An operator of small assembly lines needs a guided pneumatic cylinder that pushes, lifts, clamps or stops workpieces over a short stroke. The tool is bolted straight to its moving face, with no separate guide beside it. Products change often, so setters must be able to shift the extended end without disturbing the retracted one. The operator's own fitters do the repairs and want to replace wearing parts with ordinary workshop tools. Nobody greases the units in service.

Hoses arrive from above on some machines and from the side on others. Open ports must stay clean in transport.

The maker is a pneumatics firm with general machining, sheet metal and assembly, and regular suppliers of castings, extrusions, forgings, mouldings, seals, bearings, heat treatment and surface finishing.

| Subject | Target or limit |
|---|---|
| Volume | 1,500 a year |
| Bore and stroke | 25 mm and 25 mm |
| Extended end | adjustable by 10 mm |
| Theoretical thrust, out and back | at least 247 N at 6 bar |
| Load on the tool face, full stroke | 67 N across the stroke, with 1.42 N m of twist |
| Speed | 0.8 m/s empty, 0.28 m/s with the full 6.8 kg |
| Air | filtered, 1.5 to 10 bar, G1/8 ports |
| Temperature | -20 to 80 °C |
| Size in use, retracted | 150 mm long, 105 mm wide, 50 mm high |
| Mass | 1.8 kg at most |
| Tool pattern | four M6 on 40 x 20 mm, with 9 H7 centring seats |
| Machine pattern | 35 x 20 mm, M5 from above or M6 from below with 9 H7 seats |
| Position sensing | two type 8 proximity switches, within the outline |
| Later option | an 8 mm stop rod must pass lengthwise |

# The design

**1. What the tool does to the guides and stops**

The worst side load comes at full stroke. The 67 N acts 21 mm off centre, which makes the 1.42 N m. With guide rods 68 mm apart, the more loaded rod takes 67/2 + 1420/68 = 54.4 N.

The stops see two cases. Empty, about 0.78 kg moves at 0.8 m/s: ½ x 0.78 x 0.8² = 0.25 J. Loaded, ½ x 7.6 x 0.28² = 0.30 J. Both ends are therefore designed for 0.3 J on top of the 412 N thrust at 10 bar.

**2. Bore and guides side by side in one profile**

Stacking the bore above the guides needs 25 mm of bore, 20 mm of bush and three walls of about 3 mm: 54 mm, over the 50 mm limit. So the bore lies between the guides in one aluminium body, 95 x 44 x 65 mm. The piston runs directly in it, which saves a separate tube.

The guides lie 2.8 mm below the piston's axis. The optional stop rod needs a notch in the front cover, with its floor 10.5 mm above the axis. Guides level with the piston would put their 24.3 mm bush pockets into that notch.

**3. Plain guides**

Each 16 mm rod runs in two flanged, oil-filled sintered bronze bushes, 16 mm long and 53 mm apart between centres. At full stroke the tool face is 59 mm ahead of the front bush's centre. That bush carries 54.4 x (59 + 53)/53 = 115 N, or 115/(16 x 16) = 0.45 MPa. Ball bushes would run more freely, but they are at least 24 mm outside against 20 mm, and this pressure doesn't call for them.

The rods are 121 mm long, so they still fill the rear bushes at full stroke. They are stainless 420, hardened to 50 HRC and ground to 15.93 mm. The 0.07 mm of play covers the difference in growth between aluminium body and steel yoke: 68 mm x 60 K x 12e-6 = 0.05 mm at 80 °C. The price is about 0.09 mm of sag at the extended tool face.

**4. A steel yoke that lets the piston rod find its centre**

The yoke plate is C45, 93 x 42 x 12 mm. Aluminium would be lighter and grow with the body, but these M6 threads are reopened at every tool change. The guide rods are bonded into it against shoulders.

An M6 hole through the plate, in line with the body's passage, takes the optional stop rod. M6 leaves 2 mm of steel to the top edge, where M8 would leave 1 mm. Every yoke has this hole, because one sold without it, with its rods bonded in, couldn't take the stop rod later. The two M6 threads in the top edge stand 40 mm either side of the middle. Straight above the guide rods, the left one would be only 6 mm to the side of the stop rod's hole, with no wall between them.

A rigidly located piston rod would fight the guides. A collar nut therefore clamps the yoke and a washer against the rod's shoulder, through a hole with 0.4 mm of room a side. The rod centres itself before the nut is tightened to 12 N m. That gives about 12/(0.24 x 0.008) = 6.3 kN, or 184 MPa in the 6.6 mm neck. Even if all 12 N m twisted the neck as well, that would make 410 MPa, against 600 MPa yield. The piston rod and tail rod have 0.1 to 0.12 mm of play in their bushes, more than the guides have, so the guides take the side load.

**5. The adjustable stop on the line of thrust**

A collar on one guide rod would be simple, but 412 N at 34 mm puts 14 N m into the guides, and two collars would have to be set alike. Instead a tail rod runs out through the rear cover and carries a screwed sleeve with a polyurethane buffer. 13.3 turns of M8 x 0.75 give 10 mm, and the retracted end stays where it was.

The tail rod takes area from the rear of the piston. Both sides keep π/4 x (25² - 10²) = 412 mm², which gives 247 N at 6 bar each way.

A stop wholly behind the cover would lengthen the unit. The sleeve runs into a well 24.5 mm deep, which keeps the overall length at 136 mm.

**6. Piston, switches and end cushions**

Two like aluminium halves meet hub to hub. Each carries a lip seal and a steel pole washer; between them lie a ferrite ring magnet and an acetal guide band. Every piece goes on with a straight push, and no seal is stretched over a rim. The tail rod screws onto the piston rod's M7 stud and clamps the stack.

Two slots in the body's top hold the switches, with 1.8 mm of aluminium between slot and bore. The thinnest wall, 1.7 mm over the underside channel, sees a hoop stress of 1 x 12.5/1.7 = 7 MPa at 10 bar.

Retraction ends with a polyurethane ring on the rear rod bush. Extension ends on the sleeve's buffer, with the front ring 0.5 mm clear as a reserve.

**7. Air from above or from the side**

Each cover has a G1/8 port on top and a plugged one on its right, joined by a slanted 3 mm drilling. In front, air reaches the piston through a 2.5 mm hole and a groove beside the rod bush. At the rear it crosses into the body and enters the bore through a crescent 1.7 mm behind the seal's last position. At 0.8 m/s the air passes the 2.5 mm hole at 412 x 0.8/4.9 = 67 m/s. Hoses and valve stay outside, and the unit has no cables of its own.

**8. Making 1,500 a year**

- Body: extruded 6063-T6, about 100 m of profile a year. Slots and stop-rod passage come with the section; milling the undercut slots would take form cutters along every piece. The bore is honed, hard anodised and polished.
- Covers: milled from 6061-T6 flat bar and anodised. The slanted drilling needs a jig.
- Yoke: sawn from flat steel, milled and zinc plated.
- Rods, nuts, washer, stop sleeve, centring sleeve, piston halves and rear rod bush: turned. The rods are ground after turning.
- Buffer, cushion rings, guide band and port caps: injection moulded. The beads on buffer and cushion rings are shallow enough to strip from the mould.
- Bought: seals, O-rings, wipers, guide bushes, front rod bush, magnet, pole washers, screws, plugs and label.

**9. Assembly and repair**

1. Press the guide bushes into the body and size each pair in line.
2. Build the piston on its rod, add the tail rod, and enter it greased from the front, so that no lip crosses the crescent.
3. Fit the covers with their seals and bushes, and tighten them once the rod runs freely.
4. Slide in the guide rods, add the washer and bond on the yoke.
5. Tighten the coupling with the yoke drawn out and a spanner on the piston rod's flats.
6. Fit sleeve, buffer and lock nut, set the stroke, test for leaks and cap the ports.

For repair, the yoke and both guide rods come out forwards as one set once the coupling nut is off, so the bond stays whole. With the stop and front cover off, the piston follows.

**10. Check against the brief**

| Target | Verdict |
|---|---|
| Volume | met by the processes chosen |
| Bore, stroke, adjustment | met: 25, 25 and 10 mm |
| Thrust | met: 247 N both ways |
| Side load and twist | met: 0.45 MPa in the worst bush, and 0.45 x 0.28 = 0.13 MPa m/s against about 1.8 for oil-filled sintered bronze; wear to be tested |
| Speed and stopping | to be tested; the extending blow's peak force on the M7 joint between the rods, clamped with 5.1 kN, must be worked out first |
| 1.5 to 10 bar | strength met at the bore wall: 7 MPa against 170 MPa yield; free running at 1.5 bar to be tested |
| -20 to 80 °C | guide play met: 0.05 mm of growth in 0.07 mm; seals, buffer and cushion rings to be tested |
| Size | met: 136 x 95.2 x 44.1 mm in use |
| Mass | met: estimated at 1.5 to 1.6 kg |
| Tool and machine patterns, ports | met: four M6 on 40 x 20 mm; M5 from above or M6 from below on 35 x 20 mm; 9 H7 seats on both; G1/8 |
| Switches | slots met; switching to be tested |
| Stop rod | met for passage and fixing: 8.4 mm through body and covers, and an M6 thread in the yoke in line with it. The rod stops the yoke 32.2 mm off the line of thrust. At 10 bar that puts 412 x 0.0322 = 13.3 N m into the guides, or 13.3/(2 x 0.053) = 125 N on each bush. With the 115 N from the side load, the worst bush carries 240/(16 x 16) = 0.94 MPa at rest. Missed for the blow, which comes on top and depends on the rod's buffer: its peak force, and what that does to the bushes and the bonded joints, must be worked out before the rod is sold |
| No greasing in service | greased at assembly; life to be tested |
| Clean ports in transport | met: both open ports are capped |
| Repair with ordinary tools | met for buffer and piston seals; missed for rod seals, which lie behind pressed bushes, for guide bushes, which need sizing, and for guide rods, which are bonded into the yoke. Spare covers therefore come with rod seal, bush and any guide wipers fitted, plus a thin sleeve, 8.1 mm inside and 9.3 mm outside, that covers the rod's thread while the seal passes. Spare piston seals come with the same sleeve, because changing them takes the threads at both ends through the rod seals. Body, sized guide bushes, rods and yoke come as one matched set, though a dear one; keys and spanners then suffice. Whether the operator will take whole covers and sets as spares is still to be asked |

Weak spots still open:

- The retracting blow is estimated at up to 4.5 kN. The rod bush passes it to about 25 mm² of ledge in the rear cover, 180 MPa against 240 MPa yield, so this needs an endurance test. If the ledge sinks, it must be widened or the cushion ring made softer.
- The rear guide bores have no wipers and can take in dust. For dusty lines the rear cover must get wipers too, with guide rods 13 mm longer so that they stay in them.
- The yoke can drift when the air is vented. Where it lifts or clamps, that could bring 6.8 kg down on a hand or free the workpiece, so the port that holds the load must have a pilot-operated check valve. This keeps the thrust on even after an emergency stop, so a hand vent must be within reach to free anyone caught, and the load must be propped before it is vented for repairs.
- The gap behind the yoke and the stop's well are pinch points that the machine must guard.

The model that follows has the stop rod's thread, but neither the rod nor its buffer, nor the spares' thin sleeve. The spare covers and matched sets go on sale with the first units. The instructions packed with every unit must call for guards over the pinch points, for the check valve, which sits outside with the hoses, for the hand vent and for propping the load before it is vented for repairs.

design.py (build123d, millimetres) builds the pieces and their assembly, and ends with product, the parts list, where each made piece names the folder of its shop programs. Its other words: bodies: what moves as one, the first standing still; joins: how the copies of a body hold; joints: a tree, each at 0 in the pose drawn; after: joints that move first; holds_by: the pair that keeps a setting, or hand, or load; loose: taken away before the rest moves; flexible: thin and springy; stops: copies that meet at the end of a range; order: each copy with the way it comes from, and how far; show: about six seconds of the product at work; stands: false if it is held, hung or bolted down; mounted: what a wall, door or bench holds; comes_out: pulls right out; carries: the load of its use; yearly: how many are made in a year; spec: the ratings, loads, sizes and flows of such a product; drives: what moves each axis; tools: tool points with their payload; tolerances: datums, sizes and fits that matter, by piece. Part 1 of 2:

FILE: design.py
"""Guided pneumatic cylinder: 25 mm bore, 25 mm stroke, plain guides, adjustable extended position.

Plates and profile are drawn with x across, y up from the piston's axis and z along the stroke, toward the yoke.
"""
from math import cos, hypot, pi, radians, tan

from build123d import *


# Ratings
BORE, STROKE, ADJUST = 25, 25, 10
WORKING_BAR, TOP_BAR = 6, 10
SIDE_LOAD, TWIST = 67, 1.42  # N and N m on the yoke plate

# Edges, fits and threads
CORNER, EDGE, LEAD, SHORT_LEAD, BREAK = 1.2, 0.5, 0.4, 0.3, 0.2
RUNNING, SLIP, BOND, PRESS = 0.04, 0.03, 0.1, 0.045  # all on the shaft's diameter
BARB, BARB_W = 0.4, 0.8  # beads that snap the polyurethane rings into their seats
DRILL_POINT, OVERDRILL = 140, 1  # crossing air holes run this far past each other's axis
M4, M4_CORE, M4_PITCH = 4, 3.3, 0.7
M6, M6_CORE, M6_PITCH = 6, 5, 1
SEAT_D, SEAT_DEPTH = 9, 2.1  # 9 H7 seats for ZBH-9 centring sleeves

# Body
BODY_W, BODY_H, BODY_L = 95, 44, 65
BORE_LEAD = 0.5  # 30 degree lead-in for the seals
GUIDE_X, GUIDE_DROP = 34, 2.8
GUIDES = [(side * GUIDE_X, -GUIDE_DROP) for side in (-1, 1)]
SLOT_FLOOR, SLOT_NECK = 14.2, 18  # two slots for type 8 proximity switches
SLOTS_W, SLOTS_MOUTH = 15.4, 14.5
RIB_STEM, RIB_HEAD, RIB_TOP = 2.8, 3.4, 19.4
DIE_R = 0.4
CHANNEL_W, CHANNEL_R = 16, 4  # underside channel
PASSAGE, PASSAGE_D = (-28, 16), 8.4  # way for the optional second stop
MOUNT_X, MOUNT_FIRST, MOUNT_PITCH = 17.5, 11, 20
MOUNTS = [(side * MOUNT_X, BODY_L - MOUNT_FIRST - row * MOUNT_PITCH) for row in (0, 1) for side in (-1, 1)]
MOUNT_SINK, MOUNT_BORE, MOUNT_THREAD = 4.2, 5.15, 12  # DIN 6912 M5 screws pass from above, M6 screws go in from below

# Covers
COVER_W, COVER_H, COVER_T = 94, 43, 15
COVER_GAP_W = 17  # lets the switches slide in
FRONT_NOTCH_W, REAR_NOTCH_W = 14.6, 9.5
FRONT_NOTCH_FLOOR, FRONT_NOTCH_R = 10.5, 5
SPIGOT_D, FRONT_SPIGOT = BORE - 0.1, 4  # with room for the bore's hard coat and the swell round the pressed bush
RING_ID, RING_CORD = 22, 1.5  # spigot O-rings
RING_GROOVE_D, RING_GROOVE_W = 22.6, 2  # 20 % squeeze
FRONT_RING_LAND, REAR_RING_LAND = 0.9, 2.2
GUIDE_CLEAR_D = 17
SCREW_L, SCREW_CLEAR, SCREW_SINK_D, SCREW_SINK = 16, 4.5, 7.6, 5.2  # ISO 4762 M4, class 8.8, 2 N m with thread locker
SCREW_HEAD_D, SCREW_HEAD_H, SCREW_KEY = 7, 4, 3
SCREW_THREAD, SCREW_DRILL = 8, 10.5
SCREW_HIGH, SCREW_LOW, CORNER_X = 15.6, -15.8, 41
COMMON_SCREWS = [(30.5, SCREW_HIGH), (24, SCREW_LOW), (-24, SCREW_LOW)]
FRONT_SCREWS = [(-CORNER_X, SCREW_HIGH), *COMMON_SCREWS]
REAR_SCREWS = [(-14.6, SCREW_HIGH), *COMMON_SCREWS]
REAR_MOUNTS = [(-CORNER_X, SCREW_HIGH), (CORNER_X, -SCREW_HIGH)]  # M6
REAR_THREAD, REAR_DRILL = 10, 11.6  # blind, short of the bush pockets

# Air
PORT_D, PORT_CORE, PORT_PITCH = 9.73, 8.8, 0.907  # G1/8 to ISO 228
PORT_THREAD, PORT_DRILL, PORT_MOUTH = 10, 11.7, 11  # 8 of full thread above the tap's lead, to ISO 1179-1
PORT_X, SIDE_PORT_Y = 20, 13
AIR_D, DUCT_X = 3, 17.5
FRONT_INLET, INLET_D = (6.4, 6.4), 2.5  # an air groove beside the front rod bush, and a hole from its floor
CROSS_SLOPE = (SIDE_PORT_Y - FRONT_INLET[1]) / (COVER_W / 2 - FRONT_INLET[0])
DUCT_RING_ID, DUCT_SEAT_D, DUCT_SEAT = 3.5, 6.5, 1.2
CRESCENT_D, CRESCENT_X, CRESCENT_W, CRESCENT_LAP = 16, 9.8, 2, 1  # rear inlet in the bore's wall, 1.7 behind the piston's lip
PLUG_PROUD = 0.7
PLUG_L, PLUG_KEY = 8, 5  # DIN 906 R1/8

# Yoke plate and guides
YOKE_W, YOKE_H, YOKE_T, YOKE_GAP = 93, 42, 12, 1
TOOL_HOLES = [(x, y) for y in (10, -10) for x in (-20, 20)]
EDGE_X, EDGE_THREAD, EDGE_DRILL = 40, 10, 13  # clear of the second stop's thread
RECESS_D, RECESS = 26, 4.4
BACK_RECESS_D, BACK_RECESS, FLOAT_D = 19, 3, 12.2  # the coupling floats 0.4 a side until it is tightened
GUIDE_D, GUIDE_END_D = 16, 14
GUIDE_PLAY = 0.07  # off the rod; from -20 to 80 C the aluminium body grows more between the guides than the steel yoke does
GUIDE_L, GUIDE_TAIL_EDGE = 121, 1  # the rods fill the rear bushes at full stroke
GUIDE_BUSH_D, GUIDE_BUSH_L, BUSH_FLANGE_D, BUSH_FLANGE = 20, 16, 24, 2  # the flanges stop on the body's ends
BUSH_POCKET_D, BUSH_POCKET = BUSH_FLANGE_D + 0.3, BUSH_FLANGE + 0.2  # the flanges lie captive in the covers and clock them
WIPER_D, WIPER_CASE, WIPER_L = 22, 3, 4

# Piston rod, tail rod and their bearings
ROD_D, ROD_TIP_D, ROD_SUNK = 10, 7.4, 0.2
NOSE_D, NOSE_PITCH, NOSE_NECK_D, RELIEF = 8, 1, 6.6, 1.5  # M8 x 1 into the coupling: 12 N m with thread locker clamp 6.3 kN
ROD_FLATS, ROD_FLATS_L, ROD_COLLAR = 8, 5, 1.5  # both of the rod's threads are tightened against these flats
ROD_COLLAR_D, ROD_RAMP = 9.6, 0.7  # the seal passes clear of the flats and climbs a ramp
SHANK_D, PILOT = 7.2, 5
STUD_D, STUD_PITCH, STUD_NECK_D, STUD_L = 7, 1, 5.6, 8  # M7 into the tail rod: 7 N m with thread locker clamp 5.1 kN
PILOT_SEAT, TAIL_TAPPED, TAIL_DRILLED = 5.5, 17, 20
TAIL_THREAD_D, TAIL_PITCH, TAIL_NECK_D, TAIL_RELIEF = 8, 0.75, 6.9, 1.2
TAIL_LEAD, TAIL_FLATS, TAIL_FLATS_L, TAIL_END = 0.5, 6, 4, 4.5
ROD_CLEAR_D, ROD_BUSH_D, FRONT_BUSH_L, REAR_BUSH_L = 10.6, 16, 8, 5.8
ROD_BUSH_BORE = 10.08  # more play than the guides have, so that these alone take the side load
SEAL_D, SEAL_L, SEAL_SEAT, SEAL_WALL = 14, 3.6, 4, 1.2  # an open seat, closed by the bush, which stops on the ledge round it
LIP = 0.2  # how far the free lips of seals and wipers reach into their faces

# Coupling: a collar nut draws the yoke plate and a washer against the piston rod's shoulder
NUT_AF, NUT_H, NUT_CROWN_D, NUT_TURN = 17, 4, 18.4, 15
NUT_SINK_D, NUT_SINK, NUT_MOUTH_D, NUT_MOUTH_ANGLE = 12.8, 0.4, 10, 60
COUPLING_TUBE_D, COUPLING_GAP = 11.4, 0.2  # the collar stops short of the washer
WASHER_D, WASHER_BORE = 18, 8.1

# Piston: two like halves, each with a lip seal and a pole washer in open seats, and between them magnet and guide band
PISTON_D, PISTON_L = 23, 13
MAGNET_D, MAGNET_BORE, MAGNET_L = 22, 14, 3  # about 6 mT in the sensor slots, twice what a type 8 switch needs
POLE_D, POLE_BORE, POLE_T = 24, 17, 1  # DIN 988; they also back the seals
PACK_L, PACK_PLAY = MAGNET_L + 2 * POLE_T, 0.1  # the hubs meet and take the clamping force
HUB_D, HUB_STEP_D = MAGNET_BORE - PACK_PLAY, POLE_BORE - PACK_PLAY
HUB_L, HUB_STEP = MAGNET_L / 2 + PACK_PLAY, PACK_L / 2 + PACK_PLAY
PISTON_SEAL_BORE, PISTON_SEAL_L, PISTON_SEAL_SEAT = 19.6, 2.3, 2.5
BAND_D, BAND_BORE, BAND_L, BAND_SLIT = BORE - 0.2, MAGNET_D + PACK_PLAY, MAGNET_L - 0.2, 1.2
CORE_RING_ID, CORE_CORD, CORE_VEE = 7, 1, 1  # one O-ring seals on the rod and on both hubs, in the vee of their chamfers
CUSHION_D, CUSHION_BORE, CUSHION_SUNK, CUSHION_PROUD = 17, 11, 1.7, 1
VENTS, VENT_W, VENT_DEPTH = 4, 2, 0.6  # grooves that let the air under a seated cushion ring
OVERRUN = 0.5  # the front cushion stands this far clear at full stroke, and shares only a hard blow

# Adjuster of the extended position: it runs into a well in the rear cover
SLEEVE_D, SLEEVE_BARREL, SLEEVE_AF, SLEEVE_HEX_L, SLEEVE_NECK_D, SLEEVE_NECK = 19, 5.5, 16, 7.5, 12.5, 3.5
SLEEVE_L = SLEEVE_BARREL + SLEEVE_HEX_L + SLEEVE_NECK
SLEEVE_BORE, SLEEVE_SINK = 10.5, 7.3  # 8 mm of thread stay engaged at the shortest stroke
BUFFER_T, BUFFER_BORE, BUFFER_COLLAR_D, BUFFER_COLLAR = 3, 12, 15.5, 2.5
WELL_D = 20
LOCK_AF, LOCK_H = 11, 3.5  # jammed on the sleeve with 4 N m

# Fittings on top
CAP_D, CAP_T, CAP_DOME, CAP_HOLLOW_D = 16, 0.9, 0.4, 7
CAP_COLLAR_D, CAP_COLLAR_BORE, CAP_COLLAR = 12.8, 11.2, 0.7  # dust lip round the port's mouth
CAP_PLUG_L, CAP_DRAFT, CAP_ROOT_R = 5, 1, 0.3
CAP_RIBS, CAP_RIB_D, CAP_RIB_W = 4, 9.7, 0.8  # ribs that are crushed into the G1/8 thread
TAB_L, TAB_ROOT_W, TAB_END_W, STRAP_W, TAB_RISE = 23.5, 12, 9, 2, 6
GRIP_L, GRIP_W, GRIP_T = 3.4, 10.5, 1.4
CAP_TURNS = (3, -6)
CENTRING_BORE, CENTRING_L = 6.4, 4
LABEL_W, LABEL_L, LABEL_T, LABEL_X = 16, 21, 0.1, -36.7

# Stations behind the yoke's face, retracted
AXIS_Z = BODY_H / 2
BODY_FRONT = YOKE_T + YOKE_GAP + COVER_T
BODY_REAR = BODY_FRONT + BODY_L
CENTRING_AT = (-MOUNT_X, BODY_FRONT + MOUNT_FIRST + MOUNT_PITCH)
PORT_STATIONS = (BODY_FRONT - COVER_T / 2, BODY_REAR + COVER_T / 2)
PISTON_AT = BODY_FRONT + FRONT_SPIGOT + OVERRUN + STROKE + CUSHION_PROUD + PISTON_L / 2
CHAMBER_END = PISTON_AT + PISTON_L / 2 + CUSHION_PROUD
REAR_SPIGOT = BODY_REAR - CHAMBER_END
GLAND_L = REAR_BUSH_L + SEAL_SEAT + SEAL_WALL
WELL_DEPTH = COVER_T + REAR_SPIGOT - GLAND_L
SLEEVE_AT = CHAMBER_END + GLAND_L + STROKE + BUFFER_T
CLAMP_L = PISTON_L - 2 * CUSHION_SUNK
ROD_L = PISTON_AT - CLAMP_L / 2 - ROD_SUNK  # tip to shoulder
NOSE_L = YOKE_T - ROD_SUNK
COUPLING_TUBE = YOKE_T - RECESS - BACK_RECESS - COUPLING_GAP
FLATS_END = NOSE_L + ROD_COLLAR + ROD_FLATS_L
STUD_END = ROD_L + CLAMP_L + PILOT + RELIEF + STUD_L
TAIL_AT = PISTON_AT + CLAMP_L / 2
TAIL_PLAIN = SLEEVE_AT + SLEEVE_SINK - ADJUST - TAIL_AT
TAIL_L = SLEEVE_AT + SLEEVE_L + LOCK_H + TAIL_END - TAIL_AT
CRESCENT_AT = REAR_SPIGOT - CRESCENT_LAP
DUCT_L = CRESCENT_AT + CRESCENT_W
THRUST, PEAK_THRUST = (round(pi / 4 * (BORE**2 - ROD_D**2) * bar / 10) for bar in (WORKING_BAR, TOP_BAR))

UP = (Align.CENTER, Align.CENTER, Align.MIN)
DOWN = (Align.CENTER, Align.CENTER, Align.MAX)


def point_length(d):
    return d / 2 / tan(radians(DRILL_POINT / 2))


def cross_y(x):
    """Height of the slanted drilling that starts in a cover's side port."""
    return SIDE_PORT_Y - (COVER_W / 2 - x) * CROSS_SLOPE


def section(*corners):
    """Half section of a round piece, from (diameter, z) corners."""
    with BuildSketch(Plane.XZ) as half:
        Polygon(*[(d / 2, z) for d, z in corners], align=None)
    return half.sketch


def hole(*steps, lead=0.0, pointed=False):
    """A stepped hole down from z = 0, from (diameter, depth) steps, with a chamfered mouth and a drill's point."""
    corners, top = [(0, 0), *([(steps[0][0] + 2 * lead, 0)] if lead else [])], lead
    for d, depth in steps:
        corners += [(d, -top), (d, -depth)]
        top = depth
    corners.append((0, -top - pointed * point_length(steps[-1][0])))
    with BuildPart() as cutter:
        revolve(section(*corners), Axis.Z)
    return cutter.part


def mouth(d, width, angle=45):
    """The chamfer of a hole's mouth at z = 0."""
    with BuildPart() as cutter:
        Cone(d / 2, d / 2 + width, width / tan(radians(angle)), align=DOWN)
    return cutter.part


def entries(points, z, outward=1):
    """Places for holes that enter an end face at z."""
    return [Plane((x, y, z), x_dir=(1, 0, 0), z_dir=(0, 0, outward)).location for x, y in points]


def edge_entries(points, y):
    """Places (x, z) for holes that enter the top or the underside at y."""
    return [Plane((x, y, z), x_dir=(1, 0, 0), z_dir=(0, y, 0)).location for x, z in points]


def drill(cutter, places):
    with Locations(*places):
        add(cutter, mode=Mode.SUBTRACT)


def make_ring(bore, d, length, edge=0.0):
    with BuildPart() as ring:
        Cylinder(d / 2, length, align=UP)
        Hole(bore / 2)
        if edge:
            chamfer(ring.edges().filter_by(GeomType.CIRCLE), edge)
    return ring.part


def plate_outline(width, height):
    with BuildSketch() as outline:
        Rectangle(width, height)
        chamfer(outline.vertices(), CORNER)
    return outline.sketch


def body_slots():
    """The two sensor slots with their rib, and the underside channel."""
    with BuildSketch() as slots:
        half = [(RIB_STEM / 2, SLOT_FLOOR), (SLOTS_W / 2, SLOT_FLOOR), (SLOTS_W / 2, SLOT_NECK), (SLOTS_MOUTH / 2, SLOT_NECK + DIE_R),
                (SLOTS_MOUTH / 2, BODY_H / 2 - DIE_R), (SLOTS_MOUTH / 2 + DIE_R, BODY_H / 2), (0, BODY_H / 2), (0, RIB_TOP),
                (RIB_HEAD / 2, RIB_TOP), (RIB_HEAD / 2, SLOT_NECK + DIE_R), (RIB_STEM / 2, SLOT_NECK)]
        Polygon(*half, align=None)
        mirror(about=Plane.YZ)
        fillet([v for v in slots.vertices() if abs(v.X) > 1 and round(v.Y, 3) in (SLOT_FLOOR, RIB_TOP)], DIE_R)
        with Locations((0, -BODY_H / 2)):
            RectangleRounded(CHANNEL_W, BODY_H - 2 * SLOT_FLOOR, CHANNEL_R)
    return slots.sketch


def make_body():
    with BuildPart() as body:
        extrude(plate_outline(BODY_W, BODY_H), BODY_L)
        ends = body.faces().filter_by(Axis.Z)
        chamfer(ends.edges(), EDGE)
        extrude(body_slots(), BODY_L, dir=(0, 0, 1), mode=Mode.SUBTRACT)
        with BuildSketch():
            Circle(BORE / 2)
            with Locations(*GUIDES):
                Circle(GUIDE_BUSH_D / 2)
            with Locations(PASSAGE):
                Circle(PASSAGE_D / 2)
        extrude(amount=BODY_L, mode=Mode.SUBTRACT)
        for z, outward, screws in ((BODY_L, 1, FRONT_SCREWS), (0, -1, REAR_SCREWS)):
            drill(mouth(BORE, BORE_LEAD, 30), entries([(0, 0)], z, outward))
            drill(mouth(GUIDE_BUSH_D, LEAD), entries(GUIDES, z, outward))
            drill(hole((M4, SCREW_THREAD), (M4_CORE, SCREW_DRILL), lead=BREAK, pointed=True), entries(screws, z, outward))
        # Mounting holes
        drill(hole((SEAT_D, MOUNT_SINK), (MOUNT_BORE, BODY_H), lead=BREAK), edge_entries(MOUNTS, BODY_H / 2))
        drill(hole((SEAT_D, SEAT_DEPTH), (M6, SEAT_DEPTH + MOUNT_THREAD), lead=BREAK), edge_entries(MOUNTS, -BODY_H / 2))
        # Air to the rear chamber: a duct with an O-ring seat, and a crescent into the bore
        drill(hole((DUCT_SEAT_D, DUCT_SEAT), (AIR_D, DUCT_L), pointed=True), entries([(DUCT_X, 0)], 0, -1))
        with BuildSketch(Plane.XY.offset(CRESCENT_AT)):
            SlotCenterPoint((CRESCENT_X / 2, 0), (CRESCENT_X, 0), CRESCENT_D)
        extrude(amount=CRESCENT_W, mode=Mode.SUBTRACT)
    return body.part


def cover_outline(front):
    """A cover's outline, with the notch over the passage and the underside channel."""
    with BuildSketch() as outline:
        add(plate_outline(COVER_W, COVER_H))
        with Locations((0, -BODY_H / 2)):
            RectangleRounded(COVER_GAP_W, BODY_H - 2 * SLOT_FLOOR, CHANNEL_R + EDGE, mode=Mode.SUBTRACT)
        with Locations((PASSAGE[0], COVER_H / 2)):
            if front:
                RectangleRounded(FRONT_NOTCH_W, COVER_H - 2 * FRONT_NOTCH_FLOOR, FRONT_NOTCH_R, mode=Mode.SUBTRACT)
            else:
                SlotCenterToCenter(COVER_H - 2 * PASSAGE[1], REAR_NOTCH_W, rotation=90, mode=Mode.SUBTRACT)
    return outline.sketch


def cross_drilling(front):
    """Mouth, direction and depth of the slanted drilling from the side port: to the inlet in front, to under the top port at the rear."""
    start_x, end_x = COVER_W / 2 - PORT_THREAD, (FRONT_INLET[0] if front else DUCT_X) + point_length(AIR_D)
    z = COVER_T / 2 if front else -COVER_T / 2
    return (start_x, cross_y(start_x), z), (-1, -CROSS_SLOPE, 0), (start_x - end_x) * hypot(1, CROSS_SLOPE)


def cover_sizes(front):
    """The way that the outer face looks, and the lengths of spigot, land before the O-ring, bush and the rod's whole way."""
    return (1, FRONT_SPIGOT, FRONT_RING_LAND, FRONT_BUSH_L, COVER_T + FRONT_SPIGOT) if front else (-1, REAR_SPIGOT, REAR_RING_LAND, REAR_BUSH_L, GLAND_L)


def cover(front):
    """What both covers share. The joint face is z = 0."""
    out, spigot, land, bush, gland = cover_sizes(front)
    face, middle, tip = out * COVER_T, out * COVER_T / 2, -out * spigot
    with BuildPart() as plate:
        extrude(cover_outline(front), COVER_T, dir=(0, 0, out))
        chamfer(plate.faces().sort_by(Axis.Z)[-1 if front else 0].edges(), EDGE)
        with Locations((0, SLOT_FLOOR, middle)):
            Box(COVER_GAP_W, COVER_H, COVER_T, align=(Align.CENTER, Align.MIN, Align.CENTER), mode=Mode.SUBTRACT)
        # Spigot with its O-ring groove
        rim = [(0, 0), (SPIGOT_D - 2 * LEAD, 0), (SPIGOT_D, LEAD), (SPIGOT_D, land), (RING_GROOVE_D, land),
               (RING_GROOVE_D, land + RING_GROOVE_W), (SPIGOT_D, land + RING_GROOVE_W), (SPIGOT_D, spigot), (0, spigot)]
        revolve(section(*[(d, tip + out * z) for d, z in rim]), Axis.Z)
        # Bush seat, seal seat and the rod's way
        drill(hole((ROD_BUSH_D, bush), (SEAL_D, bush + SEAL_SEAT), (ROD_CLEAR_D, gland), lead=SHORT_LEAD), entries([(0, 0)], tip, -out))
        drill(mouth(SEAL_D, SHORT_LEAD, 30), entries([(0, 0)], tip + out * bush, -out))
        drill(hole((BUSH_POCKET_D, BUSH_POCKET), (GUIDE_CLEAR_D, COVER_T), lead=SHORT_LEAD), entries(GUIDES, 0, -out))
        drill(hole((SCREW_SINK_D, SCREW_SINK), (SCREW_CLEAR, COVER_T), lead=BREAK), entries(FRONT_SCREWS if front else REAR_SCREWS, face, out))
        # Ports on top and at the side, and the drillings between them
        port = hole((PORT_D, PORT_THREAD), (PORT_CORE, PORT_DRILL), lead=(PORT_MOUTH - PORT_D) / 2)
        drill(port, edge_entries([(PORT_X, middle)], COVER_H / 2))
        drill(port, [Plane((COVER_W / 2, SIDE_PORT_Y, middle), z_dir=(1, 0, 0)).location])
        start, way, depth = cross_drilling(front)
        drill(hole((AIR_D, depth), pointed=True), [Plane(start, z_dir=-Vector(way)).location])
        drill(hole((AIR_D, down_drilling(front)), pointed=True), edge_entries([(DUCT_X, middle)], COVER_H / 2))
    return plate.part


def down_drilling(front):
    """Depth of the drilling under the top port: to the slanted drilling in front, to the duct at the rear."""
    return COVER_H / 2 - (cross_y(DUCT_X) if front else 0) + OVERDRILL


def make_front_cover():
    with BuildPart() as front:
        add(cover(front=True))
        drill(hole((WIPER_D, WIPER_L), lead=LEAD), entries(GUIDES, COVER_T))
        drill(mouth(ROD_CLEAR_D, LEAD), entries([(0, 0)], COVER_T))
        with BuildSketch(Plane.XY.offset(-FRONT_SPIGOT)):
            SlotCenterPoint(Vector(FRONT_INLET) / 2, FRONT_INLET, AIR_D)
        extrude(amount=FRONT_BUSH_L, mode=Mode.SUBTRACT)
        drill(hole((INLET_D, FRONT_SPIGOT + COVER_T / 2 + OVERDRILL), pointed=True), entries([FRONT_INLET], -FRONT_SPIGOT, -1))
    return front.part


def make_rear_cover():
    with BuildPart() as rear:
        add(cover(front=False))
        drill(hole((WELL_D, WELL_DEPTH), lead=EDGE), entries([(0, 0)], -COVER_T, -1))
        drill(mouth(GUIDE_CLEAR_D, LEAD), entries(GUIDES, -COVER_T, -1))
        drill(hole((M6, REAR_THREAD), (M6_CORE, REAR_DRILL), lead=BREAK, pointed=True), entries(REAR_MOUNTS, -COVER_T, -1))
        drill(hole((AIR_D, COVER_T / 2 + OVERDRILL), pointed=True), entries([(DUCT_X, 0)], 0))
    return rear.part


def make_yoke_plate():
    with BuildPart() as yoke:
        extrude(plate_outline(YOKE_W, YOKE_H), YOKE_T)
        chamfer(yoke.faces().filter_by(Axis.Z).edges(), EDGE)
        drill(hole((RECESS_D, RECESS), (FLOAT_D, YOKE_T), lead=BREAK), entries([(0, 0)], YOKE_T))
        drill(hole((BACK_RECESS_D, BACK_RECESS), lead=LEAD), entries([(0, 0)], 0, -1))
        drill(hole((GUIDE_END_D, YOKE_T), lead=LEAD), entries(GUIDES, 0, -1))
        drill(mouth(GUIDE_END_D, BREAK), entries(GUIDES, YOKE_T))
        drill(hole((SEAT_D, SEAT_DEPTH), (M6, YOKE_T), lead=BREAK), entries(TOOL_HOLES, YOKE_T))
        drill(mouth(M6, BREAK), entries(TOOL_HOLES, YOKE_T - SEAT_DEPTH))
        drill(hole((M6, EDGE_THREAD), (M6_CORE, EDGE_DRILL), lead=BREAK, pointed=True), edge_entries([(side * EDGE_X, YOKE_T / 2) for side in (-1, 1)], YOKE_H / 2))
        # Thread for the optional second stop, in line with its passage
        drill(hole((M6, YOKE_T), lead=BREAK), entries([PASSAGE], 0, -1))
        drill(mouth(M6, BREAK), entries([PASSAGE], YOKE_T))
    return yoke.part


def make_guide_rod():
    end, shaft = GUIDE_END_D - BOND, GUIDE_D - GUIDE_PLAY
    with BuildPart() as rod:
        revolve(section((0, 0), (end - 2 * SHORT_LEAD, 0), (end, SHORT_LEAD), (end, YOKE_T), (shaft, YOKE_T), (shaft, GUIDE_L - GUIDE_TAIL_EDGE),
                        (shaft - 2 * GUIDE_TAIL_EDGE, GUIDE_L), (0, GUIDE_L)), Axis.Z)
    return rod.part


def make_piston_rod():
    shaft, shank, pilot_end = ROD_D - RUNNING, SHANK_D - SLIP, ROD_L + CLAMP_L + PILOT
    with BuildPart() as rod:
        revolve(section((0, 0), (ROD_TIP_D, 0), (NOSE_D, (NOSE_D - ROD_TIP_D) / 2), (NOSE_D, NOSE_L), (ROD_COLLAR_D, NOSE_L), (ROD_COLLAR_D, FLATS_END),
                        (shaft, FLATS_END + ROD_RAMP), (shaft, ROD_L), (shank, ROD_L), (shank, pilot_end - LEAD), (STUD_D, pilot_end),
                        (STUD_D, STUD_END - (STUD_D - STUD_NECK_D) / 2), (STUD_NECK_D, STUD_END), (0, STUD_END)), Axis.Z)
        # Round thread reliefs
        with BuildSketch(Plane.XZ):
            for neck, z in ((NOSE_NECK_D, NOSE_L - RELIEF / 2), (STUD_NECK_D, pilot_end + RELIEF / 2)):
                with Locations((neck / 2 + ROD_D / 2, z)):
                    SlotOverall(ROD_D, RELIEF)
        revolve(axis=Axis.Z, mode=Mode.SUBTRACT)
        with Locations(*[(side * (ROD_FLATS + ROD_D) / 2, 0, FLATS_END) for side in (-1, 1)]):
            Box(ROD_D, ROD_D, ROD_FLATS_L, align=DOWN, mode=Mode.SUBTRACT)
    return rod.part


def make_tail_rod():
    shaft = ROD_D - RUNNING
    with BuildPart() as rod:
        revolve(section((0, 0), (shaft, 0), (shaft, TAIL_PLAIN - TAIL_LEAD), (shaft - 2 * TAIL_LEAD * tan(radians(30)), TAIL_PLAIN),
                        (TAIL_NECK_D, TAIL_PLAIN), (TAIL_NECK_D, TAIL_PLAIN + TAIL_RELIEF), (TAIL_THREAD_D, TAIL_PLAIN + TAIL_RELIEF),
                        (TAIL_THREAD_D, TAIL_L - (TAIL_THREAD_D - TAIL_NECK_D) / 2), (TAIL_NECK_D, TAIL_L), (0, TAIL_L)), Axis.Z)
        drill(hole((SHANK_D, PILOT_SEAT), (STUD_D, TAIL_TAPPED), (STUD_D - STUD_PITCH, TAIL_DRILLED), lead=SHORT_LEAD, pointed=True), entries([(0, 0)], 0, -1))
        with Locations(*[(0, side * (TAIL_FLATS + ROD_D) / 2, TAIL_L) for side in (-1, 1)]):
            Box(ROD_D, ROD_D, TAIL_FLATS_L, align=DOWN, mode=Mode.SUBTRACT)
    return rod.part


def hexagon_blank(across, height, crown_d, both=False):
    """A hexagon on z = 0 whose corners are turned off at 30 degrees outside crown_d."""
    with BuildPart() as blank:
        with BuildSketch():
            RegularPolygon(across / 2, 6, major_radius=False)
        extrude(amount=height)
        corner_d = across / cos(radians(30)) + BREAK
        fall = (corner_d - crown_d) / 2 * tan(radians(30))
        foot = [(crown_d, 0), (corner_d, fall)] if both else [(corner_d, 0)]
        revolve(section((0, 0), *foot, (corner_d, height - fall), (crown_d, height), (0, height)), Axis.Z, mode=Mode.INTERSECT)
    return blank.part


def make_coupling_nut():
    """The face that bears on the yoke plate is z = 0."""
    with BuildPart() as nut:
        Cylinder(COUPLING_TUBE_D / 2, COUPLING_TUBE, align=DOWN)
        chamfer(nut.edges().filter_by(GeomType.CIRCLE).sort_by(Axis.Z)[0], LEAD)
        add(hexagon_blank(NUT_AF, NUT_H, NUT_CROWN_D))
        drill(hole((NUT_SINK_D, NUT_SINK), (NOSE_D, NUT_H + COUPLING_TUBE)), entries([(0, 0)], NUT_H))
        drill(mouth(NOSE_D, (NUT_MOUTH_D - NOSE_D) / 2, NUT_MOUTH_ANGLE), entries([(0, 0)], NUT_H - NUT_SINK))
        drill(mouth(NOSE_D, BREAK), entries([(0, 0)], -COUPLING_TUBE, -1))
    return nut.part


def make_backing_washer():
    return make_ring(WASHER_BORE, WASHER_D, BACK_RECESS)


def make_lock_nut():
    with BuildPart() as nut:
        add(hexagon_blank(LOCK_AF, LOCK_H, LOCK_AF - BREAK, both=True))
        Hole(TAIL_THREAD_D / 2)
        drill(mouth(TAIL_THREAD_D, BREAK), entries([(0, 0)], LOCK_H) + entries([(0, 0)], 0, -1))
    return nut.part


def make_rear_rod_bush():
    return make_ring(ROD_BUSH_BORE, ROD_BUSH_D + PRESS, REAR_BUSH_L, BREAK)


def snap_seat(d, depth):
    """A round seat with an undercut at its floor, for a ring's bead."""
    return hole((d, depth - BARB_W), (d + 2 * BARB, depth), lead=LEAD)


def piston_steps():
    """Diameter and start of the seats for magnet, pole washer and seal, and of the rim, from the hub's face."""
    return [(HUB_D, 0), (HUB_STEP_D, HUB_L), (PISTON_SEAL_BORE, HUB_STEP), (PISTON_D, HUB_STEP + PISTON_SEAL_SEAT)]


def make_piston_half():
    """The hub's face is z = 0."""
    back = PISTON_L / 2
    with BuildPart() as half:
        for d, z in piston_steps():
            revolve(section((0, z), (d - 2 * SHORT_LEAD, z), (d, z + SHORT_LEAD), (d, back), (0, back)), Axis.Z)
        chamfer(half.faces().sort_by(Axis.Z)[-1].edges(), SHORT_LEAD)
        drill(hole((SHANK_D, back), lead=CORE_VEE), entries([(0, 0)], 0, -1))
        drill(snap_seat(CUSHION_D, CUSHION_SUNK), entries([(0, 0)], back))
        drill(mouth(SHANK_D, SHORT_LEAD), entries([(0, 0)], back - CUSHION_SUNK))
    return half.part


def make_guide_band():
    with BuildPart() as band:
        Cylinder(BAND_D / 2, BAND_L)
        Hole(BAND_BORE / 2)
        with Locations((BAND_D / 2, 0)):
            Box(BAND_D / 2, BAND_SLIT, BAND_L, mode=Mode.SUBTRACT)
    return band.part


def make_cushion_ring():
    with BuildPart() as ring:
        Cylinder(CUSHION_D / 2, CUSHION_SUNK + CUSHION_PROUD, align=UP)
        Cylinder(CUSHION_D / 2 + BARB, BARB_W, align=UP)
        Hole(CUSHION_BORE / 2)
        fillet(ring.faces().sort_by(Axis.Z)[-1].edges(), EDGE)
        with BuildSketch(Plane.XY.offset(CUSHION_SUNK + CUSHION_PROUD)), PolarLocations(CUSHION_D / 2, VENTS, start_angle=45):
            Rectangle(CUSHION_D / 2, VENT_W)
        extrude(amount=-VENT_DEPTH, mode=Mode.SUBTRACT)
    return ring.part


def make_stop_sleeve():
    with BuildPart() as sleeve:
        Cylinder(SLEEVE_D / 2, SLEEVE_BARREL, align=UP)
        with Locations((0, 0, SLEEVE_BARREL)):
            add(hexagon_blank(SLEEVE_AF, SLEEVE_HEX_L, SLEEVE_AF + BREAK))
        Cylinder(SLEEVE_NECK_D / 2, SLEEVE_L, align=UP)
        ends = sleeve.faces().sort_by(Axis.Z)
        chamfer(ends[0].edges() + ends[-1].edges(), BREAK)
        drill(snap_seat(BUFFER_COLLAR_D, BUFFER_COLLAR), entries([(0, 0)], 0, -1))
        drill(hole((SLEEVE_BORE, SLEEVE_SINK), (TAIL_THREAD_D, SLEEVE_L)), entries([(0, 0)], 0, -1))
        drill(mouth(TAIL_THREAD_D, BREAK), entries([(0, 0)], SLEEVE_L))
    return sleeve.part


def make_stop_buffer():
    """The face on the sleeve is z = 0."""
    bead_d, foot = BUFFER_COLLAR_D + 2 * BARB, BUFFER_COLLAR - BARB_W
    with BuildPart() as buffer:
        Cylinder(SLEEVE_D / 2 - BREAK, BUFFER_T, align=DOWN)
        revolve(section((0, 0), (BUFFER_COLLAR_D, 0), (BUFFER_COLLAR_D, foot), (bead_d, foot), (bead_d, BUFFER_COLLAR - BARB),
                        (BUFFER_COLLAR_D, BUFFER_COLLAR), (0, BUFFER_COLLAR)), Axis.Z)
        Hole(BUFFER_BORE / 2)
        fillet(buffer.faces().sort_by(Axis.Z)[0].edges(), EDGE)
    return buffer.part


def tab_height(x):
    """Underside of the cap's rim and of its rising pull tab."""
    return CAP_COLLAR + max(x - CAP_D / 2, 0) * tan(radians(TAB_RISE))


def tab_layer(thickness):
    """Side view of a layer that follows the pull tab."""
    stations = (0, CAP_D / 2, TAB_L)
    with BuildSketch(Plane.XZ) as layer:
        Polygon(*[(x, tab_height(x)) for x in stations], *[(x, tab_height(x) + thickness) for x in reversed(stations)], align=None)
    return layer.sketch


def make_port_cap():
    """The collar's face on the cover is z = 0."""
    rim, taper = CAP_COLLAR + CAP_T, 2 * tan(radians(CAP_DRAFT))
    top, floor, bar = rim + CAP_DOME, CAP_T - CAP_PLUG_L, TAB_L - GRIP_L
    with BuildPart() as straps:
        with BuildSketch():
            Polygon((CAP_HOLLOW_D / 2 + 1, -TAB_ROOT_W / 2), (CAP_D / 2, -TAB_ROOT_W / 2), (bar, -TAB_END_W / 2), (bar + 1, -TAB_END_W / 2),
                    (bar + 1, TAB_END_W / 2), (bar, TAB_END_W / 2), (CAP_D / 2, TAB_ROOT_W / 2), (CAP_HOLLOW_D / 2 + 1, TAB_ROOT_W / 2), align=None)
            root, end = TAB_ROOT_W / 2 - STRAP_W, TAB_END_W / 2 - STRAP_W
            Polygon((CAP_D / 2 + BREAK, -root), (bar, -end), (bar, end), (CAP_D / 2 + BREAK, root), align=None, mode=Mode.SUBTRACT)
        extrude(amount=CAP_D)
        extrude(tab_layer(CAP_T), CAP_D, both=True, mode=Mode.INTERSECT)
    with BuildPart() as grip:
        with BuildSketch(), Locations((TAB_L - GRIP_L / 2, 0)):
            RectangleRounded(GRIP_L, GRIP_W, EDGE)
        extrude(amount=CAP_D)
        extrude(tab_layer(GRIP_T), CAP_D, both=True, mode=Mode.INTERSECT)
    with BuildPart() as rib:
        extrude(section((CAP_HOLLOW_D, floor), (PORT_CORE - 2 * LEAD, floor), (CAP_RIB_D, -CAP_PLUG_L / 2), (CAP_RIB_D, CAP_COLLAR), (CAP_HOLLOW_D, CAP_COLLAR)),
                CAP_RIB_W / 2, both=True)
    with BuildPart() as cap:
        hollow_foot, plug_root, lip_roots = (CAP_HOLLOW_D - taper * (top - floor), floor), (PORT_CORE, CAP_COLLAR), [(CAP_COLLAR_BORE, CAP_COLLAR), (CAP_COLLAR_D, CAP_COLLAR)]
        half = section((0, -CAP_PLUG_L), (PORT_CORE - taper * (CAP_PLUG_L + CAP_COLLAR), -CAP_PLUG_L), plug_root, lip_roots[0], (CAP_COLLAR_BORE, 0), (CAP_COLLAR_D, 0),
                       lip_roots[1], (CAP_D, CAP_COLLAR), (CAP_D, rim), (PORT_CORE, top), (CAP_HOLLOW_D, top), hollow_foot, (0, floor)).face()
        roots = [half.vertices().sort_by_distance((d / 2, 0, z))[0] for d, z in (hollow_foot, plug_root, *lip_roots)]
        revolve(half.fillet_2d(CAP_ROOT_R, roots), Axis.Z)
        with PolarLocations(0, CAP_RIBS, start_angle=45):
            add(rib.part)
        add([straps.part, grip.part])
    return cap.part


def make_centring_sleeve():
    return make_ring(CENTRING_BORE, SEAT_D - SLIP, CENTRING_L, SHORT_LEAD)


# Bought parts

def make_o_ring(bore, cord):
    with BuildPart() as ring:
        Torus((bore + cord) / 2, cord / 2)
    return ring.part


def make_guide_bush():
    """The flange's face on the body is z = 0."""
    with BuildPart() as bush:
        Cylinder((GUIDE_BUSH_D + PRESS) / 2, GUIDE_BUSH_L - BUSH_FLANGE, align=DOWN)
        Cylinder(BUSH_FLANGE_D / 2, BUSH_FLANGE, align=UP)
        Hole(GUIDE_D / 2)
        ends = bush.faces().sort_by(Axis.Z)
        chamfer(ends[0].edges() + ends[-1].edges(), LEAD)
    return bush.part


def make_piston_seal():
    """A U-cup with its heel on z = 0; the lips' profile is the supplier's"""
    inner, outer, middle, tip = PISTON_SEAL_BORE - 2 * LIP, BORE + 2 * LIP, (PISTON_SEAL_BORE + BORE) / 2, PISTON_SEAL_L
    with BuildPart() as seal:
        revolve(section((PISTON_SEAL_BORE, 0), (BORE - 2 * LIP, 0), (outer, tip - 0.4), (outer, tip), (outer - 1.2, tip), (middle + 0.6, 1),
                        (middle - 0.6, 1), (inner + 1.2, tip), (inner, tip), (inner, tip - 0.4), (PISTON_SEAL_BORE, 1)), Axis.Z)
    return seal.part


def make_rod_seal():
    """A U-cup toward z = 0 and a wiper lip behind it; the lips' profile is the supplier's"""
    inner, outer, middle = ROD_D - 2 * LIP, SEAL_D + 2 * LIP, (ROD_D + SEAL_D) / 2
    with BuildPart() as seal:
        revolve(section((inner, 0), (middle - 1, 0), (middle - 0.4, 1.3), (middle + 0.4, 1.3), (middle + 1, 0), (outer, 0), (outer, 0.5), (SEAL_D, 1.8),
                        (SEAL_D, SEAL_L), (ROD_D + 1, SEAL_L), (inner, SEAL_L - 0.6), (ROD_D + 0.4, 2.2), (ROD_D + 0.4, 1.6), (inner, 0.5)), Axis.Z)
    return seal.part


def make_guide_wiper():
    """Its scraping lip looks toward +z. The sheet steel case that holds it in its seat is drawn in one with the rubber"""
    with BuildPart() as wiper:
        revolve(section((GUIDE_D + 1, 0), (WIPER_D + LIP, 0), (WIPER_D + LIP, WIPER_CASE), (GUIDE_D + 3, WIPER_CASE), (GUIDE_D + 2, WIPER_CASE - 0.5),
                        (GUIDE_D + 0.8, WIPER_L), (GUIDE_D - 2 * LIP, WIPER_L), (GUIDE_D + 0.4, WIPER_L - 2)), Axis.Z)
    return wiper.part


def make_cover_screw():
    with BuildPart() as screw:
        Cylinder(SCREW_HEAD_D / 2, SCREW_HEAD_H, align=UP)
        chamfer(screw.edges().sort_by(Axis.Z)[-1], LEAD)
        Cylinder(M4 / 2, SCREW_L, align=DOWN)
        chamfer(screw.edges().sort_by(Axis.Z)[0], EDGE)
        with BuildSketch(Plane.XY.offset(SCREW_HEAD_H)):
            RegularPolygon(SCREW_KEY / 2, 6, major_radius=False)
        extrude(amount=-SCREW_HEAD_H / 2, mode=Mode.SUBTRACT)
    return screw.part


def make_port_plug():
    """It seals on its precoated taper thread, which is drawn parallel"""
    with BuildPart() as plug:
        Cylinder(PORT_D / 2, PLUG_L, align=DOWN)
        chamfer(plug.edges().filter_by(GeomType.CIRCLE), LEAD)
        with BuildSketch():
            RegularPolygon(PLUG_KEY / 2, 6, major_radius=False)
        extrude(amount=-PLUG_L / 2, mode=Mode.SUBTRACT)
    return plug.part


def make_label():
    with BuildPart() as label:
        with BuildSketch():
            RectangleRounded(LABEL_W, LABEL_L, EDGE)
        extrude(amount=LABEL_T)
    return label.part


def forward(station, x=0.0, y=0.0, turn=0):
    """Places a piece with its z toward the yoke."""
    return Pos(x, station, AXIS_Z + y) * Rot(90, 0, 0) * Rot(0, 0, turn)


def rearward(station, x=0.0, y=0.0):
    """Places a piece with its z toward the rear."""
    return Pos(x, station, AXIS_Z + y) * Rot(-90, 0, 0)

if __name__ == "__main__":
    guide_rod, guide_wiper, rod_seal = make_guide_rod(), make_guide_wiper(), make_rod_seal()
    guide_bush, piston_seal = make_guide_bush(), make_piston_seal()
    piston_half, cushion_ring, pole_washer = make_piston_half(), make_cushion_ring(), make_ring(POLE_BORE, POLE_D, POLE_T)
    cover_screw, cover_ring = make_cover_screw(), make_o_ring(RING_ID, RING_CORD)
    port_plug, port_cap = make_port_plug(), make_port_cap()
    seal_play = SEAL_SEAT - SEAL_L
    screw_inset = COVER_T - SCREW_SINK
    assembly = Compound(children=[
        forward(BODY_REAR) * make_body(),  # Body-1
        forward(BODY_FRONT) * make_front_cover(),  # Front cover-1
        forward(BODY_REAR) * make_rear_cover(),  # Rear cover-1
        *[forward(BODY_FRONT - screw_inset, *at) * cover_screw for at in FRONT_SCREWS],  # Cover screw
        *[rearward(BODY_REAR + screw_inset, *at) * cover_screw for at in REAR_SCREWS],  # Cover screw
        rearward(BODY_FRONT + FRONT_SPIGOT - FRONT_RING_LAND - RING_GROOVE_W / 2) * cover_ring,  # Cover O-ring-1
        rearward(CHAMBER_END + REAR_RING_LAND + RING_GROOVE_W / 2) * cover_ring,  # Cover O-ring-2
        rearward(BODY_REAR - DUCT_SEAT / 2, DUCT_X) * make_o_ring(DUCT_RING_ID, RING_CORD),  # Duct O-ring-1
        *[forward(BODY_FRONT, *at) * guide_bush for at in GUIDES],  # Guide bush
        *[rearward(BODY_REAR, *at) * guide_bush for at in GUIDES],  # Guide bush
        *[forward(BODY_FRONT - COVER_T + WIPER_L, *at) * guide_wiper for at in GUIDES],  # Guide wiper
        forward(BODY_FRONT + FRONT_SPIGOT) * make_ring(ROD_BUSH_BORE, ROD_BUSH_D + PRESS, FRONT_BUSH_L, SHORT_LEAD),  # Front rod bush-1
        rearward(CHAMBER_END) * make_rear_rod_bush(),  # Rear rod bush-1
        forward(BODY_FRONT + FRONT_SPIGOT - FRONT_BUSH_L - seal_play) * rod_seal,  # Rod seal-1
        rearward(CHAMBER_END + REAR_BUSH_L + seal_play) * rod_seal,  # Rod seal-2
        *[Pos(COVER_W / 2 + PLUG_PROUD, at, AXIS_Z + SIDE_PORT_Y) * Rot(0, 90, 0) * port_plug for at in PORT_STATIONS],  # Port plug
        *[Pos(PORT_X, at, AXIS_Z + COVER_H / 2) * Rot(0, 0, turn) * port_cap for at, turn in zip(PORT_STATIONS, CAP_TURNS)],  # Port cap
        Pos(*CENTRING_AT, BODY_H - MOUNT_SINK) * make_centring_sleeve(),  # Centring sleeve-1
        Pos(LABEL_X, BODY_REAR - EDGE - LABEL_L / 2, BODY_H) * make_label(),  # Label-1
        forward(YOKE_T) * make_yoke_plate(),  # Yoke plate-1
        *[rearward(0, *at) * guide_rod for at in GUIDES],  # Guide rod
        rearward(ROD_SUNK) * make_piston_rod(),  # Piston rod-1
        forward(RECESS, turn=NUT_TURN) * make_coupling_nut(),  # Coupling nut-1
        rearward(YOKE_T - BACK_RECESS) * make_backing_washer(),  # Backing washer-1
        forward(PISTON_AT) * piston_half,  # Piston half-1
        rearward(PISTON_AT) * piston_half,  # Piston half-2
        forward(PISTON_AT - PACK_L / 2) * piston_seal,  # Piston seal-1
        rearward(PISTON_AT + PACK_L / 2) * piston_seal,  # Piston seal-2
        rearward(PISTON_AT) * make_guide_band(),  # Guide band-1
        rearward(PISTON_AT - MAGNET_L / 2) * make_ring(MAGNET_BORE, MAGNET_D, MAGNET_L),  # Ring magnet-1
        forward(PISTON_AT - MAGNET_L / 2) * pole_washer,  # Pole washer-1
        rearward(PISTON_AT + MAGNET_L / 2) * pole_washer,  # Pole washer-2
        rearward(PISTON_AT) * make_o_ring(CORE_RING_ID, CORE_CORD),  # Piston O-ring-1
        forward(PISTON_AT - CLAMP_L / 2) * cushion_ring,  # Cushion ring-1
        rearward(TAIL_AT) * cushion_ring,  # Cushion ring-2
        rearward(TAIL_AT) * make_tail_rod(),  # Tail rod-1
        rearward(SLEEVE_AT) * make_stop_sleeve(),  # Stop sleeve-1
        rearward(SLEEVE_AT) * make_stop_buffer(),  # Stop buffer-1
        rearward(SLEEVE_AT + SLEEVE_L) * make_lock_nut(),  # Lock nut-1
    ])


def thread(male, d, pitch, z0, z1, x=0.0, y=0.0):
    return {"male": male, "d": d, "pitch": pitch, "from": [x, y, z0], "to": [x, y, z1]}


def copies(name, *numbers):
    return [f"{name}-{n}" for n in numbers]


def put(names, way, travel):
    return {"put": names if isinstance(names, list) else [names], "from": way, "travel": travel}


FRONT, REAR, ABOVE, RIGHT = [0, -1, 0], [0, 1, 0], [0, 0, 1], [1, 0, 0]
TURNS, SLACK = 360 * ADJUST / TAIL_PITCH, -180
LIFT = 12  # caps and centring sleeve are clear of their holes
NITRILE = {"material": "rubber NBR", "finish": "black rubber"}
BRONZE = {"material": "sintered bronze", "finish": "bronze"}

product = {
    "name": "Guided pneumatic cylinder, 25 mm bore, 25 mm stroke, adjustable extended position",
    "yearly": 1500,
    "pieces": {
        # The bore is honed before its coat and polished after it; here one hard coat serves both
        "Body": {"folder": "body", "material": "aluminium 6063-T6", "finish": "anodised aluminium"},
        "Front cover": {"folder": "front_cover", "material": "aluminium 6061-T6", "finish": "anodised aluminium"},
        "Rear cover": {"folder": "rear_cover", "material": "aluminium 6061-T6", "finish": "anodised aluminium"},
        "Yoke plate": {"folder": "yoke_plate", "material": "steel C45", "finish": "zinc steel"},
        # The guide rods are hardened. Piston rod and tail rod bear no side load, and are cut from tempered bar (1.4021 +QT800, yield 600 MPa)
        "Guide rod": {"folder": "guide_rod", "material": "stainless steel 420", "finish": "stainless steel"},
        "Piston rod": {"folder": "piston_rod", "material": "stainless steel 420", "finish": "stainless steel",
                       "threads": [thread(True, NOSE_D, NOSE_PITCH, 0, NOSE_L - RELIEF), thread(True, STUD_D, STUD_PITCH, STUD_END - STUD_L, STUD_END)]},
        "Tail rod": {"folder": "tail_rod", "material": "stainless steel 420", "finish": "stainless steel",
                     "threads": [thread(False, STUD_D, STUD_PITCH, PILOT_SEAT, TAIL_TAPPED), thread(True, TAIL_THREAD_D, TAIL_PITCH, TAIL_PLAIN + TAIL_RELIEF, TAIL_L)]},
        "Coupling nut": {"folder": "coupling_nut", "material": "free-cutting steel 11SMnPb30", "finish": "zinc steel",
                         "threads": [thread(False, NOSE_D, NOSE_PITCH, -COUPLING_TUBE, NUT_H - NUT_SINK)]},
        "Backing washer": {"folder": "backing_washer", "material": "alloy steel 42CrMo4", "finish": "zinc steel"},
        "Rear rod bush": {"folder": "rear_rod_bush", "material": "phosphor bronze", "finish": "bronze"},
        "Piston half": {"folder": "piston_half", "material": "aluminium 6061-T6", "finish": "aluminium"},
        "Guide band": {"folder": "guide_band", "material": "acetal (POM)", "finish": "white plastic", "flexible": True},
        "Cushion ring": {"folder": "cushion_ring", "material": "TPU", "finish": "#c9b84a plastic"},
        "Stop sleeve": {"folder": "stop_sleeve", "material": "free-cutting steel 11SMnPb30", "finish": "zinc steel",
                        "threads": [thread(False, TAIL_THREAD_D, TAIL_PITCH, SLEEVE_SINK, SLEEVE_L)]},
        "Lock nut": {"folder": "lock_nut", "material": "free-cutting steel 11SMnPb30", "finish": "zinc steel",
                     "threads": [thread(False, TAIL_THREAD_D, TAIL_PITCH, 0, LOCK_H)]},
        "Stop buffer": {"folder": "stop_buffer", "material": "TPU", "finish": "#c9b84a plastic"},
        "Port cap": {"folder": "port_cap", "material": "LDPE", "finish": "#f4f3ec plastic"},
        "Centring sleeve": {"folder": "centring_sleeve", "material": "stainless steel 303", "finish": "stainless steel"},
        "Cover screw": {"bought": "ISO4762 M4x16", "finish": "zinc steel"},
        "Cover O-ring": {"bought": "ORING 22x1.5", **NITRILE},
        "Duct O-ring": {"bought": "ORING 3.5x1.5", **NITRILE},
        "Piston O-ring": {"bought": "ORING 7x1", **NITRILE},
        "Guide bush": {"bought": "oil-filled sintered bronze flanged bush 16 x 20 x 16, flange 24 x 2", **BRONZE},
        "Front rod bush": {"bought": "oil-filled sintered bronze bush ISO 2795, 10 x 16 x 8", **BRONZE},
        "Piston seal": {"bought": "pneumatic piston lip seal 25 x 19.6 x 2.3, NBR, 10 bar", **NITRILE},
        "Rod seal": {"bought": "pneumatic rod lip seal with wiper 10 x 14 x 3.6, NBR, 10 bar", **NITRILE},
        "Guide wiper": {"bought": "steel-cased rod wiper 16 x 22 x 3/4, NBR", **NITRILE},
        "Ring magnet": {"bought": "bonded ferrite ring magnet 22 x 14 x 3, axial, Br 0.25 T", "material": "ferrite", "finish": "dark grey plastic", "grams": 2.5},
        "Pole washer": {"bought": "shim ring DIN 988 17 x 24 x 1", "material": "steel DC01", "finish": "steel"},
        "Port plug": {"bought": "hexagon socket pipe plug DIN 906 R1/8, precoated with thread seal", "material": "steel", "finish": "zinc steel",
                      "threads": [thread(True, PORT_D, PORT_PITCH, 0, -PLUG_L)]},
        "Label": {"bought": "self-adhesive polyester label 21 x 16", "material": "PET", "finish": "#d6d8db plastic"},
    },
    "bodies": {
        "frame": ["Body-1"],
        "slide": ["Yoke plate-1", *copies("Guide rod", 1, 2), "Piston rod-1", "Tail rod-1", "Coupling nut-1", "Backing washer-1", *copies("Piston half", 1, 2),
                  *copies("Piston seal", 1, 2), "Guide band-1", "Ring magnet-1", *copies("Pole washer", 1, 2), "Piston O-ring-1", *copies("Cushion ring", 1, 2)],
        "stop": ["Stop sleeve-1", "Stop buffer-1"],
        "lock nut": ["Lock nut-1"],
        "front cap": ["Port cap-1"],
        "rear cap": ["Port cap-2"],
        "centring sleeve": ["Centring sleeve-1"],
    },
    "joins": [
        *[[bush, "Body-1", "press"] for bush in copies("Guide bush", 1, 2, 3, 4)],
        *[[wiper, "Front cover-1", "press"] for wiper in copies("Guide wiper", 1, 2)],
        *[[rod, "Yoke plate-1", "glue"] for rod in copies("Guide rod", 1, 2)],  # anaerobic retainer, cured at 20 C with both rods pressed down in their own bushes, which sets their distance
        *[[f"Cushion ring-{n}", f"Piston half-{n}", "snap"] for n in (1, 2)],
        ["Front rod bush-1", "Front cover-1", "press"],
        ["Rear rod bush-1", "Rear cover-1", "press"],
        ["Stop buffer-1", "Stop sleeve-1", "snap"],
        ["Tail rod-1", "Piston rod-1", "glue"],  # thread locker
        ["Coupling nut-1", "Piston rod-1", "glue"],  # thread locker
        ["Label-1", "Body-1", "glue"],
    ],
    # The rear rod bush alone keeps its seal in, and stays tight in the warm cover
    "tolerances": {"Rear rod bush": {"features": [{"at": [(ROD_BUSH_D + PRESS) / 2, 0, REAR_BUSH_L / 2], "size": "js7"}]}},
    "joints": [
        {"name": "stroke", "type": "slide", "on": "frame", "moves": "slide", "at": [0, PISTON_AT, AXIS_Z], "axis": FRONT, "range": [0, STROKE]},
        # 0 is the setting for the full stroke. The sleeve could be backed further off, and the front cushion would then end the stroke
        {"name": "stop setting", "type": "screw", "on": "slide", "moves": "stop", "at": [0, SLEEVE_AT, AXIS_Z], "axis": FRONT, "pitch": TAIL_PITCH,
         "range": [0, TURNS], "after": {"lock": SLACK}, "holds_by": ["Lock nut-1", "Stop sleeve-1"]},
        {"name": "lock", "type": "screw", "on": "slide", "moves": "lock nut", "at": [0, SLEEVE_AT + SLEEVE_L, AXIS_Z], "axis": FRONT, "pitch": TAIL_PITCH,
         "range": [-TURNS, TURNS], "after": {"stop setting": TURNS}, "comes_out": True},
        *[{"name": f"{end} cap", "type": "slide", "on": "frame", "moves": f"{end} cap", "at": [PORT_X, at, BODY_H], "axis": ABOVE, "range": [0, LIFT], "loose": True}
          for end, at in zip(("front", "rear"), PORT_STATIONS)],
        {"name": "centring sleeve", "type": "slide", "on": "frame", "moves": "centring sleeve", "at": [*CENTRING_AT, BODY_H], "axis": ABOVE, "range": [0, LIFT], "loose": True},
    ],
    "stops": [
        {"joint": "stroke", "at": 0, "between": ["Cushion ring-2", "Rear rod bush-1"]},
        {"joint": "stroke", "at": STROKE, "between": ["Stop buffer-1", "Rear cover-1"]},
        {"joint": "stop setting", "at": TURNS, "between": ["Stop sleeve-1", "Tail rod-1"]},
    ],
    # Supply: filtered air, 1.5 to 10 bar, from an outside 5/2 valve with a dump valve as emergency stop; there is no electric rail.
    # Where the yoke lifts or clamps, the port that holds the load has a pilot-operated check valve outside, with a hand vent within reach.
    # Rear port, duct and crescent extend the yoke; front port, slanted drilling and air groove retract it.
    # Bore, rods, rod bushes and all seals are greased for life at assembly (lithium grease, NLGI 2); the room between the piston's seals keeps a store of it.
    # The user's proximity switches go into the top slots and sense the ring magnet.
    # The gap behind the yoke plate and the stop's well close under full thrust: the machine's guard must cover them.
    # Rated is the theoretical thrust at 6 bar and peak that at 10 bar, both ways. The stops take 0.3 J: full speed without a load, 0.28 m/s with the full one.
    "drives": [{"joint": "stroke", "by": ["Body-1", "Piston half-1"], "rated": THRUST, "peak": PEAK_THRUST, "speed": 800, "brake": False}],
    "tools": [{"on": "Yoke plate-1", "at": [0, 0, AXIS_Z], "payload_kg": round(SIDE_LOAD / 9.81, 1)}],
    "carries": [{"on": ["Yoke plate-1"], "newtons": SIDE_LOAD}],
    "stands": False,
    "mounted": ["Body-1"],
    "order": [
        {"put": ["Body-1"]},
        put(copies("Guide bush", 1, 2), FRONT, 20),
        put(copies("Guide bush", 3, 4), REAR, 20),  # each pair is then sized in line with one mandrel
        *[{"group": f"{end} half", "steps": [{"put": [f"Piston half-{n}"]}, put(f"Piston seal-{n}", way, 10), put(f"Pole washer-{n}", way, 10)]}
          for n, end, way in ((1, "front", REAR), (2, "rear", FRONT))],
        {"group": "piston", "steps": [
            {"put": ["Piston rod-1"]},
            put("@front half", REAR, 30),
            put("Ring magnet-1", REAR, 25),
            put("Guide band-1", REAR, 25),
            put("Piston O-ring-1", REAR, 25),
            put("@rear half", REAR, 25),
            put("Tail rod-1", REAR, 20),  # flats against flats
            put("Cushion ring-1", FRONT, 65),
            put("Cushion ring-2", REAR, 70)]},
        put("@piston", FRONT, 110),  # into the greased bore, from the front, so that no lip crosses the crescent
        {"group": "front end", "steps": [
            {"put": ["Front cover-1"]},
            put("Rod seal-1", REAR, 15),
            put("Front rod bush-1", REAR, 15),  # on a mandrel that sizes its bore
            put(copies("Guide wiper", 1, 2), FRONT, 10),
            put("Cover O-ring-1", REAR, 10),
            put("Port plug-1", RIGHT, 12)]},
        put("@front end", FRONT, 40),  # both covers go on over a thread protector, and are tightened once the rod runs freely
        put(copies("Cover screw", 1, 2, 3, 4), FRONT, 30),
        put("Duct O-ring-1", REAR, 10),
        {"group": "rear end", "steps": [
            {"put": ["Rear cover-1"]},
            put("Rod seal-2", FRONT, 15),
            put("Rear rod bush-1", FRONT, 10),
            put("Cover O-ring-2", FRONT, 10),
            put("Port plug-2", RIGHT, 12)]},
        put("@rear end", REAR, 65),
        put(copies("Cover screw", 5, 6, 7, 8), REAR, 30),
        put(copies("Guide rod", 1, 2), FRONT, 125),
        put("Backing washer-1", FRONT, 20),
        put("Yoke plate-1", FRONT, 20),  # the guide rods are backed from the rear; the retainer's gap takes up the error in their distance
        put("Coupling nut-1", FRONT, 12),  # snugged while retracted, then tightened with the yoke drawn out and a spanner on the piston rod's flats
        {"group": "stop", "steps": [{"put": ["Stop sleeve-1"]}, put("Stop buffer-1", FRONT, 8)]},
        put("@stop", REAR, 30),
        put("Lock nut-1", REAR, 15),
        put("Centring sleeve-1", ABOVE, 10),
        put("Label-1", ABOVE, 10),
        put(copies("Port cap", 1, 2), ABOVE, 12),
    ],
